Teaching laboratories and clinics change from a low-power search view to a ten-times view many times a day. They need a ten-times plan achromat objective for infinity-corrected microscopes: a screw-in lens unit that gives a flat, colour-corrected brightfield image and stays in focus when the nosepiece turns. Students run the stage up into it, knock it sideways and wipe it with 70% ethanol. It is never immersed. Rooms are at 5 to 40 °C.

The maker is a precision turning shop with a clean assembly bench. It grinds no glass and has no budget for dedicated moulds or dies.

| Need | Target or limit |
|---|---|
| Volume | 20,000 a year |
| Factory cost | 60 euros at most |
| Magnification | 10 times with the stand's 180 mm tube lens |
| Finest detail, green light (0.55 µm) | 1.5 µm or finer |
| Wavefront error on the axis, green | under 0.07 waves rms |
| Flat field | 2 mm across; edge focus within 0.01 mm of centre |
| Free distance above a 0.17 mm cover glass | 9 mm or more |
| Nosepiece seating face to specimen | 45 mm, within 0.1 |
| Nosepiece thread | RMS, 36 turns an inch, 55°; 20.198 to 20.274 mm outside; hole 20.36 mm; 5 mm long at most |
| Width, to clear neighbouring objectives | 28 mm at most |
| Mass | 100 g at most |
| Sideways push, 5 mm from the front end | 100 N, no lasting bend |
| Stage run into the front end | 100 N, no load on glass |
| Hand torque, on and off | 300 N mm, nothing else coming loose |

**Design reasoning**

**What the brief fixes**

The tube lens sets the focal length: 180 / 10 = 18 mm. Detail of 1.5 µm needs an aperture of 0.61 × 0.55 / 1.5 = 0.224, so I take 0.25, which resolves 1.34 µm. The beam leaving the objective is then 2 × 18 × 0.25 = 9 mm wide.

Two loads matter. A 100 N sideways push bends the mounting spigot. A 100 N stage contact drives the front end rearwards, and that force must reach the nosepiece without crossing a lens.

**Decisions**

1. **Six lens elements, for the flat field.** Two cemented doublets would correct colour and cost less. With only positive groups, though, the basic field curvature has a radius of about 1.5 × 18 = 27 mm at best. At 1 mm from the axis that is 1² / (2 × 27) = 0.019 mm of focus error, against 0.01 allowed. I use a front meniscus with a hollow face, a doublet, a thick meniscus doublet and a rear singlet. The hollow face and the thick meniscus flatten the field; the doublets correct colour.

2. **A fixed front end.** The front lens stands 12.3 mm from the specimen and the metal tip 34.3 mm from the seating face. That leaves 45 − 34.3 − 0.17 = 10.5 mm of free air. With so much room I leave out a sprung tip and its sliding fit, which serves the cost aim.

3. **Each lens group in its own cell.** Lenses stacked directly in the barrel with spacers would need fewer pieces, but whatever clamps the stack would then press on every lens rim. Instead, four brass cells stand on one another and carry the clamping force and the 100 N stage contact round the glass. Each lens rests on a seat on its specimen side, in a pocket 0.02 mm wider than itself. Elastic adhesive fills a 0.2 mm ring gap at its rear edge. At 5 °C brass closes on an 11 mm lens by only about 0.002 mm, so the pocket never grips it.

4. **Nested cells, because the lenses nearly touch.** The first three groups are only 0.4 mm apart on the axis. Flat joints midway would leave each cell 0.2 mm proud of its glass. So each later cell has a 12.7 mm nose, 2.3 mm long, that enters a 13 mm mouth in the cell ahead. Every cell now protects its glass by at least 0.3 mm. The noses have 0.15 mm of clearance all round; only the 14.99 mm outsides centre the cells, in a 15 mm bore.

5. **Loading through the mounting thread.** The stack goes in from the rear against a fixed front lip, so one chucking can cut bore, lip and mounting thread true to each other. The RMS thread limits what passes. Its relief groove is 19.2 mm across; an M16 × 0.5 thread inside leaves 1.6 mm of wall. That thread's crests are about 15.46 mm apart, so the cells pass. A retainer presses a stop tube and the cells onto the lip, with 1.2 mm of thread spare under it, so it always bears on the stack.

6. **Focus set last, on the shoulder.** Scatter in lenses and cells should move the focus by about 0.11 mm each way, an estimate to be tested. A threaded inner barrel could correct it, but it adds a close-fitting piece to turn, set and lock on every objective, which works against the cost aim. Instead the shoulder carries 0.2 mm of stock and is skimmed by 0.05 to 0.35 mm after the image test. The stack stays closed and no air gap changes.

7. **A separate sleeve for the hands.** A one-piece body would save a thread. At the same 24 mm width, filling the space between the 17.5 mm barrel waist and the 21.45 mm sleeve bore adds about 2,700 mm³ of brass, or 23 g, and takes the 80 g objective past 100 g. A slimmer one would be light enough, but at any width a grip or knock would act straight on the wall round the cells. The sleeve screws up to the barrel's flange on M22 × 0.5, is centred by a 22.2 mm register, and its floor stays 0.3 mm clear of the barrel's front. Its 24 mm body is as wide as the flange.

8. **Stops and black walls.** An 8.6 mm opening ahead of the singlet sets the aperture. A 10 mm opening at the rear passes the 9 mm beam and blocks stray light. Cells, tube and retainer are blackened.

9. **One brass for all metal pieces.** C360 cuts quickly with short chips and can stay bare on the mounting thread. Aluminium would be lighter, but the mass limit doesn't ask for it, and an anodised layer would have to be allowed for in fits of 0.01 mm.

**Making 20,000 a year**

- **Barrel:** turned in two set-ups with the vents drilled between them; a third skims the shoulder. A threaded bush holds it for boring and skimming, so no jaw squeezes the 1.25 mm waist wall. The threads have reliefs.
- **Sleeve:** turned outside, tumbled satin, then its land, top face and inside turned. It is nickel-chrome plated with thread and register masked.
- **Cells:** turned with outside, shoulder, rim, pocket and seat in one chucking, which needs a pocket open to the rear. The nose is faced in a second.
- **Stop tube and retainer:** turned; the retainer's two slots are milled in line.
- **Bought:** the lenses, ground to order, edged, coated and, for the doublets, cemented; adhesive, thread lock and lacquer.

**Assembly**

1. Wash the pieces and work under filtered air.
2. Seat each lens in its cell from the rear, fill the ring gap and cure.
3. Load front, middle, rear and singlet cells, then the stop tube. A 1 mm vent at each cell joint lets trapped air out.
4. Tighten the retainer with a lens spanner.
5. Test the image, lacquer the retainer and measure the focus distance.
6. Cap both ends, cover the vents, skim the shoulder dry and blow it clean.
7. Screw on the sleeve with thread lock, inspect and pack.

**Check against the brief**

| Target | Verdict |
|---|---|
| 20,000 a year | Suits bar turning without dedicated moulds or dies; capacity to be tested |
| 60 euros | Not costed; served by the fixed tip, a single bar material and focus by skimming. Lens prices, machining, plating and assembly must be added up before release |
| 10 times | To be tested; designed for 18 mm focal length |
| 1.5 µm detail | To be tested; 1.34 µm by aperture |
| 0.07 waves on axis | To be tested; estimate 0.04 for a typical build |
| Flat field | To be tested; estimate 0.008 mm at the edge |
| 9 mm free distance | Met: 10.4 mm at the worst skim |
| 45 mm within 0.1 | To be tested and set on every objective |
| RMS thread | Met as drawn: 20.24 mm outside, 4.65 mm long at most. The drawing must carry the brief's diameter limits, as the general ±0.1 mm is too wide |
| 28 mm width | Met: 24 mm |
| 100 g | Met: about 80 g |
| 100 N sideways | Strength met: 100 × 29.3 / 360 mm³ = 8 MPa at the thread relief, and about 23 MPa at the sleeve's top face, with the 500 N of clamping that keeps that joint closed; soft C360 yields at about 124 MPa. The sleeve's tightening torque must be worked out to give that clamping. Clearance round the tip under load to be tested |
| 100 N on the tip | Met: about 10 MPa at the thinnest cell wall and stop-tube contact, with the push 5 mm off axis, against the same yield, which leaves room for 500 N of retainer clamping; none passes through glass |
| 300 N mm | To be tested; unscrewing the objective also tries to unscrew the sleeve, and only thread lock and seating friction resist. The grade of thread lock must be chosen by a sum that shows it holds above 300 N mm |
| 5 to 40 °C, ethanol wiping | Lens pockets keep their play; the gap round the tip is still to be sealed, and bonds and finish to be tested |

These weak spots remain:

- There are no seals. The 0.15 mm gap round the tip is open, so liquid can enter and reach the vents. This stays open: a ring of elastic sealant between tip and sleeve, not in the model yet, must close it before release.
- The field's edge is softer than its centre until refocused.
- Red focuses about 0.014 mm from green, by estimate, as an achromat allows.
- Cell rims must be parallel to their shoulders within 0.005 mm, or the stack tilts. That limit and the sleeve register's bore must be inspected.

design.py (build123d, millimetres) builds the pieces and their assembly, and ends with product, the parts list, where each made piece names the folder of its shop programs. Its other words: bodies: what moves as one, the first standing still; joins: how the copies of a body hold; order: each copy with the way it comes from, and how far; part_of: the larger machine; yearly: how many are made in a year; spec: the ratings, loads, sizes and flows of such a product; tolerances: datums, sizes and fits that matter, by piece.

FILE: design.py
import math
from collections import namedtuple
from build123d import *

# Outside. Names that end in _Z are heights above the tip; the front is the specimen's end.
BODY_D = 24
SHOULDER_Z = 34.3
SHOULDER_D = 23
SKIM = 0.2  # left on the shoulder, and cut back on the tested objective to set its focus distance
FLANGE_H, FLANGE_RIM = 0.9, 0.2
SLEEVE_TOP_Z = SHOULDER_Z - FLANGE_H
LAND_D, LAND_H = 23.8, 0.8  # bright-turned land at the sleeve's top
TAPER_Z = 5
NOSE_D, NOSE_Z = 16, 1.4
STEP_D, STEP_Z = 12, 0.9
TIP_D = 10.5
EDGE = 0.2  # broken edges

# Mounting thread: RMS objective, 36 turns an inch, 55 degrees, right hand; drawn plain at its crests
RMS_D, RMS_PITCH = 20.24, 25.4 / 36
SPIGOT_D, SPIGOT_H = 19.2, 4.5
LEAD_IN = 0.6
RELIEF_W = 1.1
FINE_PITCH = 0.5
THREAD_CHAMFER = 0.3

# Retainer, M16 x 0.5
RETAINER_D, RETAINER_BORE, RETAINER_H = 16, 13.2, 3
RECESS_D, RECESS_H = 16.2, 0.6
SLOT_W, SLOT_H, SLOT_ANGLE = 1.2, 0.6, 150
RETAINER_Z = SHOULDER_Z + SPIGOT_H - RECESS_H - RETAINER_H
SPARE_THREAD = 1.2  # left under the retainer

# Barrel under the sleeve
BORE_D = 15  # centres the cells
LIP_Z, LIP_H = 3.7, 1.1  # front stop of the stack
PASSAGE_D = 12.3  # lets the front cell through lip and sleeve
WAIST_D, WAIST_CHAMFER = 17.5, 1.1
VENT_D = 1  # lets the air out where two cells meet
REGISTER_D, REGISTER_H, REGISTER_PLAY = 22.2, 1.5, 0.04  # centres the sleeve
SLEEVE_THREAD_D, SLEEVE_THREAD_H, SLEEVE_RELIEF_D = 22, 4, 21.2  # M22 x 0.5
SLEEVE_BORE, SLEEVE_FLOOR, SLEEVE_FLOOR_D = 21.45, 0.9, 15.4
SLEEVE_MOUTH_H, SLEEVE_THREAD_END = 2, 7.3  # depths from the sleeve's top

# Lenses, front to rear: f 18, NA 0.25, focus 45 from the shoulder under a cover glass. A radius above 0 is centred toward the front.
PARFOCAL = 45
OBJECT_GAP, FRONT_GAP, MIDDLE_GAP, REAR_GAP = 12.3, 0.4, 0.4, 3.3  # air on the axis
MENISCUS_D, LENS_D, BEVEL = 10, 11, 0.15  # the bevel clears the corner of a seat
MENISCUS_R, MENISCUS_T = (14.54, 11.64), 4.2  # glass 804465
MIDDLE_R, MIDDLE_T = (-55.61, 10.1, 32.19), (3.4, 1.7)  # crown 517642, flint 620364
REAR_R, REAR_T = (-12.69, 18.94, -13.13), (3.6, 6.5)  # crown 487704, flint 620364
SINGLET_R, SINGLET_T = (51.83, 20.45), 2.9  # glass 728285
FRONT_CLEAR, REAR_CLEAR, SINGLET_CLEAR = 8, 9, 9.6  # hollow faces, inside their flat lands
MENISCUS_Z = SHOULDER_Z - PARFOCAL + OBJECT_GAP
MIDDLE_Z = MENISCUS_Z + MENISCUS_T + FRONT_GAP
REAR_Z = MIDDLE_Z + sum(MIDDLE_T) + MIDDLE_GAP
SINGLET_Z = REAR_Z + sum(REAR_T) + REAR_GAP

# The stack in the bore. A cell's shoulder stands on the rim of the cell in front, and its nose goes into that cell's mouth.
CELL_D = BORE_D - 0.01
MIDDLE_CELL_Z, REAR_CELL_Z, SINGLET_CELL_Z, TUBE_Z = 8.2, 13.7, 25.2, 30.2  # where they meet
CELL_NOSE_D, CELL_NOSE_H = 12.7, 2.3  # stands proud of the glass
MOUTH_D, MOUTH_H = 13, 2.6
MIDDLE_OPENING, REAR_OPENING = 10, 10.4  # the doublets rest on these edges
APERTURE_D = 8.6  # aperture stop in the singlet cell
LENS_PLAY = 0.02  # in the pocket that centres a lens
WELL_W, WELL_H = 0.2, 1.2  # ring gap round a lens's rear edge, filled with elastic adhesive once the lens is seated
TUBE_D, TUBE_BORE = BORE_D - 0.1, 13  # the stop tube centres nothing and slides freely
STOP_D = 10
STOP_WALL = 0.8
TUBE_H = RETAINER_Z - TUBE_Z


def sag(radius, d):
    """How far a lens face lies in front of its vertex at the diameter d."""
    return radius - math.copysign(math.sqrt(radius**2 - d**2 / 4), radius)


# Each cell: its nose's contour, its opening, its lens's diameter, and the heights of shoulder, rim, lens seat and the lens's rear edge
Cell = namedtuple("Cell", "nose opening lens_d z rim_z seat_z edge_z")
TIP = [(TIP_D, -LIP_Z), (STEP_D, STEP_Z - LIP_Z), (STEP_D, 0)]
CELL_NOSE = [(CELL_NOSE_D - EDGE, -CELL_NOSE_H), (CELL_NOSE_D, EDGE / 2 - CELL_NOSE_H), (CELL_NOSE_D, 0)]
FRONT_CELL = Cell(TIP, FRONT_CLEAR, MENISCUS_D, LIP_Z, MIDDLE_CELL_Z,
                  MENISCUS_Z - sag(MENISCUS_R[0], FRONT_CLEAR), MENISCUS_Z + MENISCUS_T - sag(MENISCUS_R[1], MENISCUS_D))
MIDDLE_CELL = Cell(CELL_NOSE, MIDDLE_OPENING, LENS_D, MIDDLE_CELL_Z, REAR_CELL_Z,
                   MIDDLE_Z - sag(MIDDLE_R[0], MIDDLE_OPENING), MIDDLE_Z + sum(MIDDLE_T) - sag(MIDDLE_R[2], LENS_D))
REAR_CELL = Cell(CELL_NOSE, REAR_OPENING, LENS_D, REAR_CELL_Z, SINGLET_CELL_Z,
                 REAR_Z - sag(REAR_R[0], REAR_OPENING), REAR_Z + sum(REAR_T) - sag(REAR_R[2], REAR_CLEAR) - BEVEL)
SINGLET_CELL = Cell(CELL_NOSE, APERTURE_D, LENS_D, SINGLET_CELL_Z, TUBE_Z,
                    SINGLET_Z - sag(SINGLET_R[0], SINGLET_CLEAR), SINGLET_Z + SINGLET_T - sag(SINGLET_R[1], LENS_D))

# Turned contours as (diameter, z). The barrel's origin is the middle of its shoulder.
BARREL_SEAT = LIP_Z - SHOULDER_Z
BARREL_END = BARREL_SEAT - LIP_H
RMS_FLANK = (RMS_D - SPIGOT_D) / 2
MALE_TOP = -FLANGE_H - REGISTER_H - RELIEF_W
MALE_END = MALE_TOP - SLEEVE_THREAD_H
MALE_FLANK = (SLEEVE_THREAD_D - SLEEVE_RELIEF_D) / 2
FEMALE_TOP = SPIGOT_H - RECESS_H
FEMALE_END = FEMALE_TOP - RETAINER_H - SPARE_THREAD
BORE_TOP = FEMALE_END - RELIEF_W
VENTS = [z - SHOULDER_Z for z in (MIDDLE_CELL_Z, REAR_CELL_Z, SINGLET_CELL_Z)]
BARREL_FRONT = [
    (WAIST_D - 2 * WAIST_CHAMFER, BARREL_END), (WAIST_D, BARREL_END + WAIST_CHAMFER), (WAIST_D, MALE_END),
    (SLEEVE_RELIEF_D, MALE_END), (SLEEVE_THREAD_D, MALE_END + MALE_FLANK), (SLEEVE_THREAD_D, MALE_TOP - MALE_FLANK),
    (SLEEVE_RELIEF_D, MALE_TOP), (SLEEVE_RELIEF_D, MALE_TOP + RELIEF_W),
    (REGISTER_D - REGISTER_PLAY - 2 * EDGE, MALE_TOP + RELIEF_W), (REGISTER_D - REGISTER_PLAY, MALE_TOP + RELIEF_W + EDGE),
    (REGISTER_D - REGISTER_PLAY, -FLANGE_H), (BODY_D, -FLANGE_H)]
BARREL_REAR = [
    (SPIGOT_D - EDGE, SPIGOT_H), (SPIGOT_D, SPIGOT_H - EDGE / 2), (SPIGOT_D, SPIGOT_H - LEAD_IN),
    (RMS_D, SPIGOT_H - LEAD_IN - RMS_FLANK), (RMS_D, RELIEF_W + RMS_FLANK), (SPIGOT_D, RELIEF_W), (SPIGOT_D, 0),
    (SHOULDER_D, 0), (BODY_D, FLANGE_RIM - FLANGE_H)]
BARREL_BORE = [
    (BORE_D + 2 * EDGE, BORE_TOP), (BORE_D, BORE_TOP - 2 * EDGE), (BORE_D, BARREL_SEAT),
    (PASSAGE_D + EDGE, BARREL_SEAT), (PASSAGE_D, BARREL_SEAT - EDGE / 2), (PASSAGE_D, BARREL_END)]

# The sleeve's origin is the middle of its top face.
SLEEVE_END = NOSE_Z - SLEEVE_TOP_Z
SLEEVE_TAPER = TAPER_Z - SLEEVE_TOP_Z
SLEEVE_OUTSIDE = [(LAND_D, 0), (LAND_D, (BODY_D - LAND_D) / 2 - LAND_H), (BODY_D, -LAND_H), (BODY_D, SLEEVE_TAPER), (NOSE_D, SLEEVE_END)]
SLEEVE_MOUTH = [(REGISTER_D + 2 * EDGE, 0), (REGISTER_D, -EDGE), (REGISTER_D, -SLEEVE_MOUTH_H)]
SLEEVE_HOLLOW = [
    (SLEEVE_BORE, SLEEVE_TAPER), (SLEEVE_FLOOR_D, SLEEVE_END + SLEEVE_FLOOR),
    (PASSAGE_D, SLEEVE_END + SLEEVE_FLOOR), (PASSAGE_D, SLEEVE_END)]

UP = (Align.CENTER, Align.CENTER, Align.MIN)


def turned(contour):
    """The solid between a contour and the axis."""
    with BuildPart() as body:
        with BuildSketch(Plane.XZ):
            with BuildLine():
                Polyline((0, contour[0][1]), *[(d / 2, z) for d, z in contour], (0, contour[-1][1]), close=True)
            make_face()
        revolve(axis=Axis.Z)
    return body.part


def end_edges(part):
    faces = part.faces().filter_by(Plane.XY).sort_by(Axis.Z)
    return faces[0].edges() + faces[-1].edges()


def make_barrel():
    with BuildPart() as barrel:
        add(turned(BARREL_FRONT + BARREL_REAR[::-1]))
        add(turned(BARREL_BORE), mode=Mode.SUBTRACT)
        with Locations((0, 0, BORE_TOP)):  # the retainer's thread and its relief
            Cylinder(RETAINER_D / 2, SPIGOT_H - BORE_TOP, align=UP, mode=Mode.SUBTRACT)
            Cylinder(RECESS_D / 2, RELIEF_W, align=UP, mode=Mode.SUBTRACT)
        with Locations((0, 0, FEMALE_TOP)):
            Cylinder(RECESS_D / 2, RECESS_H, align=UP, mode=Mode.SUBTRACT)
        chamfer(barrel.faces().sort_by(Axis.Z)[-1].inner_wires()[0].edges(), EDGE / 2)
        with BuildSketch(Plane.YZ):
            with Locations(*[(0, z) for z in VENTS]):
                Circle(VENT_D / 2)
        extrude(amount=WAIST_D / 2, mode=Mode.SUBTRACT)
    return barrel.part


def make_sleeve():
    with BuildPart() as sleeve:
        add(turned(SLEEVE_OUTSIDE))
        add(turned(SLEEVE_MOUTH + [(SLEEVE_BORE, -SLEEVE_MOUTH_H)] + SLEEVE_HOLLOW), mode=Mode.SUBTRACT)
        with Locations((0, 0, -SLEEVE_THREAD_END - RELIEF_W)):  # thread and relief
            Cylinder(SLEEVE_THREAD_D / 2, SLEEVE_THREAD_END, align=UP, mode=Mode.SUBTRACT)
            Cylinder(REGISTER_D / 2, RELIEF_W, align=UP, mode=Mode.SUBTRACT)
        chamfer(sleeve.faces().sort_by(Axis.Z)[0].inner_wires()[0].edges(), EDGE)
    return sleeve.part


def cell_land(cell):
    """The outside that slides in the bore. A cell's origin is the middle of its shoulder."""
    height = cell.rim_z - cell.z
    return [(CELL_D - 2 * EDGE, 0), (CELL_D, EDGE), (CELL_D, height - EDGE), (CELL_D - 2 * EDGE, height)]


def cell_inside(cell):
    """From the rim: mouth, adhesive well, lens pocket, seat and opening."""
    height, seat, well, tip = cell.rim_z - cell.z, cell.seat_z - cell.z, cell.edge_z - cell.z - WELL_H, cell.nose[0][1]
    well_d, pocket_d = cell.lens_d + 2 * WELL_W, cell.lens_d + LENS_PLAY
    return [(MOUTH_D + 2 * EDGE, height), (MOUTH_D, height - EDGE), (MOUTH_D, height - MOUTH_H),
            (well_d, height - MOUTH_H), (well_d, well), (pocket_d, well - WELL_W), (pocket_d, seat),
            (cell.opening, seat), (cell.opening, tip + EDGE), (cell.opening + 2 * EDGE, tip)]


def lens_cell(cell):
    with BuildPart() as ring:
        add(turned(cell.nose + cell_land(cell)))
        add(turned(cell_inside(cell)), mode=Mode.SUBTRACT)
    return ring.part


def make_front_cell():
    return lens_cell(FRONT_CELL)


def make_middle_cell():
    return lens_cell(MIDDLE_CELL)


def make_rear_cell():
    return lens_cell(REAR_CELL)


def make_singlet_cell():
    return lens_cell(SINGLET_CELL)


def make_stop_tube():
    with BuildPart() as tube:
        Cylinder(TUBE_D / 2, TUBE_H, align=UP)
        Cylinder(STOP_D / 2, TUBE_H, align=UP, mode=Mode.SUBTRACT)
        Cylinder(TUBE_BORE / 2, TUBE_H - STOP_WALL, align=UP, mode=Mode.SUBTRACT)
        chamfer(end_edges(tube.part), EDGE)
    return tube.part


def make_retainer():
    with BuildPart() as retainer:
        Cylinder(RETAINER_D / 2, RETAINER_H, align=UP)
        chamfer(end_edges(retainer.part), THREAD_CHAMFER)
        Cylinder(RETAINER_BORE / 2, RETAINER_H, align=UP, mode=Mode.SUBTRACT)
        chamfer(end_edges(retainer.part).sort_by(SortBy.RADIUS)[:2], EDGE / 2)
        with Locations((0, 0, RETAINER_H - SLOT_H)):  # spanner slots
            Box(BODY_D, SLOT_W, SLOT_H, align=UP, mode=Mode.SUBTRACT)
    return retainer.part


def lens(d, front, rear, thickness, front_d=None, rear_d=None):
    """A lens with its front vertex at the origin; a face that is narrower than d ends in a bevel, and a flat land if there is room."""
    with BuildPart() as glass:
        with BuildSketch(Plane.XZ):
            with BuildLine():
                rim = []
                for radius, z, across, inward in (front, 0, front_d or d, 1), (rear, thickness, rear_d or d, -1):
                    edge = (across / 2, z - sag(radius, across))
                    TangentArc((0, z), edge, tangent=(1, 0))
                    if across < d:
                        land = [(d / 2 - BEVEL, edge[1])] if across < d - 2 * BEVEL else []
                        edge = Polyline(edge, *land, (d / 2, edge[1] + inward * BEVEL)) @ 1
                    rim.append(edge)
                Line(*rim)
                Line((0, 0), (0, thickness))
            make_face()
        revolve(axis=Axis.Z)
    return glass.part


def make_front_meniscus():
    return lens(MENISCUS_D, *MENISCUS_R, MENISCUS_T, front_d=FRONT_CLEAR)


def make_middle_crown():
    return lens(LENS_D, *MIDDLE_R[:2], MIDDLE_T[0], front_d=LENS_D - 2 * BEVEL)


def make_middle_flint():
    return lens(LENS_D, *MIDDLE_R[1:], MIDDLE_T[1])


def make_rear_crown():
    return lens(LENS_D, *REAR_R[:2], REAR_T[0], front_d=LENS_D - 2 * BEVEL)


def make_rear_flint():
    return lens(LENS_D, *REAR_R[1:], REAR_T[1], rear_d=REAR_CLEAR)


def make_rear_singlet():
    return lens(LENS_D, *SINGLET_R, SINGLET_T, front_d=SINGLET_CLEAR)


if __name__ == "__main__":
    assembly = Compound(children=[
        Location((0, 0, SHOULDER_Z)) * make_barrel(),  # Barrel-1
        Location((0, 0, SLEEVE_TOP_Z)) * make_sleeve(),  # Sleeve-1
        Location((0, 0, LIP_Z)) * make_front_cell(),  # Front cell-1
        Location((0, 0, MENISCUS_Z)) * make_front_meniscus(),  # Front meniscus lens-1
        Location((0, 0, MIDDLE_CELL_Z)) * make_middle_cell(),  # Middle cell-1
        Location((0, 0, MIDDLE_Z)) * make_middle_crown(),  # Middle crown lens-1
        Location((0, 0, MIDDLE_Z + MIDDLE_T[0])) * make_middle_flint(),  # Middle flint lens-1
        Location((0, 0, REAR_CELL_Z)) * make_rear_cell(),  # Rear cell-1
        Location((0, 0, REAR_Z)) * make_rear_crown(),  # Rear crown lens-1
        Location((0, 0, REAR_Z + REAR_T[0])) * make_rear_flint(),  # Rear flint lens-1
        Location((0, 0, SINGLET_CELL_Z)) * make_singlet_cell(),  # Singlet cell-1
        Location((0, 0, SINGLET_Z)) * make_rear_singlet(),  # Rear singlet lens-1
        Location((0, 0, TUBE_Z)) * make_stop_tube(),  # Stop tube-1
        Location((0, 0, RETAINER_Z), (0, 0, SLOT_ANGLE)) * make_retainer(),  # Retainer-1
    ])


def brass(folder, finish, *threads):
    listed = [{"male": male, "d": d, "pitch": pitch, "from": [0, 0, a], "to": [0, 0, b]} for male, d, pitch, a, b in threads]
    return {"folder": folder, "material": "brass C360", "finish": finish, **({"threads": listed} if listed else {})}


def glass(name, grams):
    return {"bought": f"{name}, coated 400-700 nm", "material": "glass", "finish": "clear glass", "grams": grams}


def put(copies, way, travel):
    return {"put": copies, "from": [0, 0, way], "travel": travel}


def bonded(group, cell, lenses):
    return {"group": group, "steps": [{"put": [cell]}, put(lenses, 1, 15)]}


def cell_limits(cell):
    """Datums are the shoulder and the outside. The rim, which squares the next cell, and the lens's seat and pocket run true to them."""
    height, seat, pocket_d = cell.rim_z - cell.z, cell.seat_z - cell.z, cell.lens_d + LENS_PLAY
    outside = [CELL_D / 2, 0, height / 2]
    return {"general": "ISO 2768-fH", "datums": [[RIM_R, 0, 0], outside],
            "features": [{"at": outside, "size": "h6", "ra": 0.8},
                         {"at": [RIM_R, 0, height], "place": 0.01, "parallel": 0.005, "ra": 0.8},
                         {"at": [pocket_d / 2, 0, seat + 0.5], "size": "H7", "position": 0.02},
                         {"at": [(pocket_d + cell.opening) / 4, 0, seat], "place": 0.01}]}


RIM_R = (CELL_D + MOUTH_D) / 4  # middle of the stacking faces
BLACK = "black oxide"
GRIP = [BODY_D / 2, 0, SHOULDER_Z / 2]
SEATED = round(360 * (SPIGOT_H - LEAD_IN - RMS_FLANK) / RMS_PITCH)  # degrees from the first crest to the shoulder
product = {
    "name": "10x/0.25 infinity plan achromat microscope objective",
    "yearly": 20000,
    "part_of": "microscope",
    "pieces": {
        "Barrel": brass("barrel", "brass", (True, RMS_D, RMS_PITCH, RELIEF_W, SPIGOT_H - LEAD_IN),
                        (True, SLEEVE_THREAD_D, FINE_PITCH, MALE_END, MALE_TOP), (False, RETAINER_D, FINE_PITCH, FEMALE_END, FEMALE_TOP)),
        "Sleeve": brass("sleeve", "satin chrome", (False, SLEEVE_THREAD_D, FINE_PITCH, -SLEEVE_THREAD_END, -SLEEVE_MOUTH_H)),
        "Front cell": brass("front_cell", BLACK),
        "Middle cell": brass("middle_cell", BLACK),
        "Rear cell": brass("rear_cell", BLACK),
        "Singlet cell": brass("singlet_cell", BLACK),
        "Stop tube": brass("stop_tube", BLACK),
        "Retainer": brass("retainer", BLACK, (True, RETAINER_D, FINE_PITCH, 0, RETAINER_H)),
        # The lenses are ground to order, to the radii above within 0.1% and the thicknesses within 0.02, and edged to h6, true to 2 minutes of arc.
        "Front meniscus lens": glass("meniscus lens 10 mm, f 44 mm", 1.4),
        "Middle crown lens": glass("cemented doublet 11 mm, f 55 mm", 0.6),
        "Middle flint lens": glass("cemented doublet 11 mm, f 55 mm", 0.8),
        "Rear crown lens": glass("cemented meniscus doublet 11 mm, f -213 mm", 0.6),
        "Rear flint lens": glass("cemented meniscus doublet 11 mm, f -213 mm", 2.5),
        "Rear singlet lens": glass("meniscus lens 11 mm, f 45 mm", 1.1),
    },
    "bodies": {"objective": ["Barrel-1"]},
    "joins": [
        ["Front meniscus lens-1", "Front cell-1", "glue"],
        ["Middle crown lens-1", "Middle flint lens-1", "glue"],
        ["Middle flint lens-1", "Middle cell-1", "glue"],
        ["Rear crown lens-1", "Rear flint lens-1", "glue"],
        ["Rear flint lens-1", "Rear cell-1", "glue"],
        ["Rear singlet lens-1", "Singlet cell-1", "glue"],
        ["Retainer-1", "Barrel-1", "glue"],  # screwed tight on the stack, then locked with lacquer that a spanner can break
        ["Sleeve-1", "Barrel-1", "glue"],  # screwed up to the flange with thread lock
    ],
    "order": [
        bonded("front", "Front cell-1", ["Front meniscus lens-1"]),
        bonded("middle", "Middle cell-1", ["Middle crown lens-1", "Middle flint lens-1"]),
        bonded("rear", "Rear cell-1", ["Rear crown lens-1", "Rear flint lens-1"]),
        bonded("singlet", "Singlet cell-1", ["Rear singlet lens-1"]),
        {"put": ["Barrel-1"]},
        *[put([copy], 1, 42) for copy in ("@front", "@middle", "@rear", "@singlet", "Stop tube-1")],
        put(["Retainer-1"], 1, 8),  # the focus test follows, and the barrel's last set-up skims the shoulder to it with the stack left in
        put(["Sleeve-1"], -1, 38),
    ],
    "tolerances": {  # the lenses are centred by these fits; a maker also trues each cell to its bonded lens
        "Barrel": {"general": "ISO 2768-fH", "datums": [[RIM_R, 0, BARREL_SEAT], [BORE_D / 2, 0, BARREL_SEAT / 2]],
                   "features": [{"at": [BORE_D / 2, 0, BARREL_SEAT / 2], "size": "H6", "ra": 0.8},
                                {"at": [SHOULDER_D / 2 - 1, 0, 0], "place": 0.02, "parallel": 0.01, "ra": 0.8},  # about the place that the focus test gives
                                {"at": [(REGISTER_D - REGISTER_PLAY) / 2, 0, -FLANGE_H - REGISTER_H / 2], "size": "h7", "position": 0.05}]},
        "Sleeve": {"general": "ISO 2768-fH", "datums": [[(LAND_D + REGISTER_D) / 4, 0, 0], [REGISTER_D / 2, 0, -SLEEVE_MOUTH_H / 2]],
                   "features": [{"at": [REGISTER_D / 2, 0, -SLEEVE_MOUTH_H / 2], "size": "H8"},
                                {"at": [PASSAGE_D / 2, 0, SLEEVE_END + SLEEVE_FLOOR / 2], "size": "H11", "position": 0.05}]},
        "Front cell": cell_limits(FRONT_CELL),
        "Middle cell": cell_limits(MIDDLE_CELL),
        "Rear cell": cell_limits(REAR_CELL),
        "Singlet cell": cell_limits(SINGLET_CELL),
        "Stop tube": {"general": "ISO 2768-fH", "datums": [[RIM_R, 0, 0], [TUBE_D / 2, 0, TUBE_H / 2]],
                      "features": [{"at": [TUBE_D / 2, 0, TUBE_H / 2], "size": "h9"}, {"at": [RIM_R, 0, TUBE_H], "place": 0.03}]},
    },
    "spec": {
        "size": [BODY_D, BODY_D, SHOULDER_Z + SPIGOT_H],
        "grams": 80,
        "mates": [["Barrel-1", "RMS objective"]],
        "wetted": [],  # a dry objective: nothing touches the sample
        "meets": ["ethanol"],
        "range_c": [5, 40],
        "loads": [{"on": "Sleeve-1", "newtons": 100, "way": [-1, 0, 0], "at": [BODY_D / 2, 0, TAPER_Z]},  # a hand's push at the nose
                  {"on": "Front cell-1", "newtons": 100, "way": [0, 0, 1], "at": [TIP_D / 2 - EDGE, 0, 0]}],  # the stage run into the tip
        "acts": [
            {"act": "lift", "mate": "bench", "from": 0, "to": 50, "grip": "Sleeve-1", "at": GRIP,
             "by": ["weight"], "curve": [[0, 0], [1, 0.8], [50, 0.8]], "source": "worked"},
            {"act": "screw into nosepiece", "mate": "RMS nosepiece", "from": 0, "to": SEATED, "grip": "Sleeve-1", "at": GRIP,
             "by": ["thread friction", "shoulder on the nosepiece"], "curve": [[0, 2], [360, 5], [SEATED - 5, 5], [SEATED, 300]],
             "source": "turns worked, torques estimated"},
            {"act": "unscrew from nosepiece", "mate": "RMS nosepiece", "from": SEATED, "to": 0, "grip": "Sleeve-1", "at": GRIP,
             "by": ["shoulder on the nosepiece", "thread friction"], "curve": [[SEATED, 250], [SEATED - 5, 5], [360, 5], [0, 2]],
             "source": "turns worked, torques estimated"},
        ],
    },
}
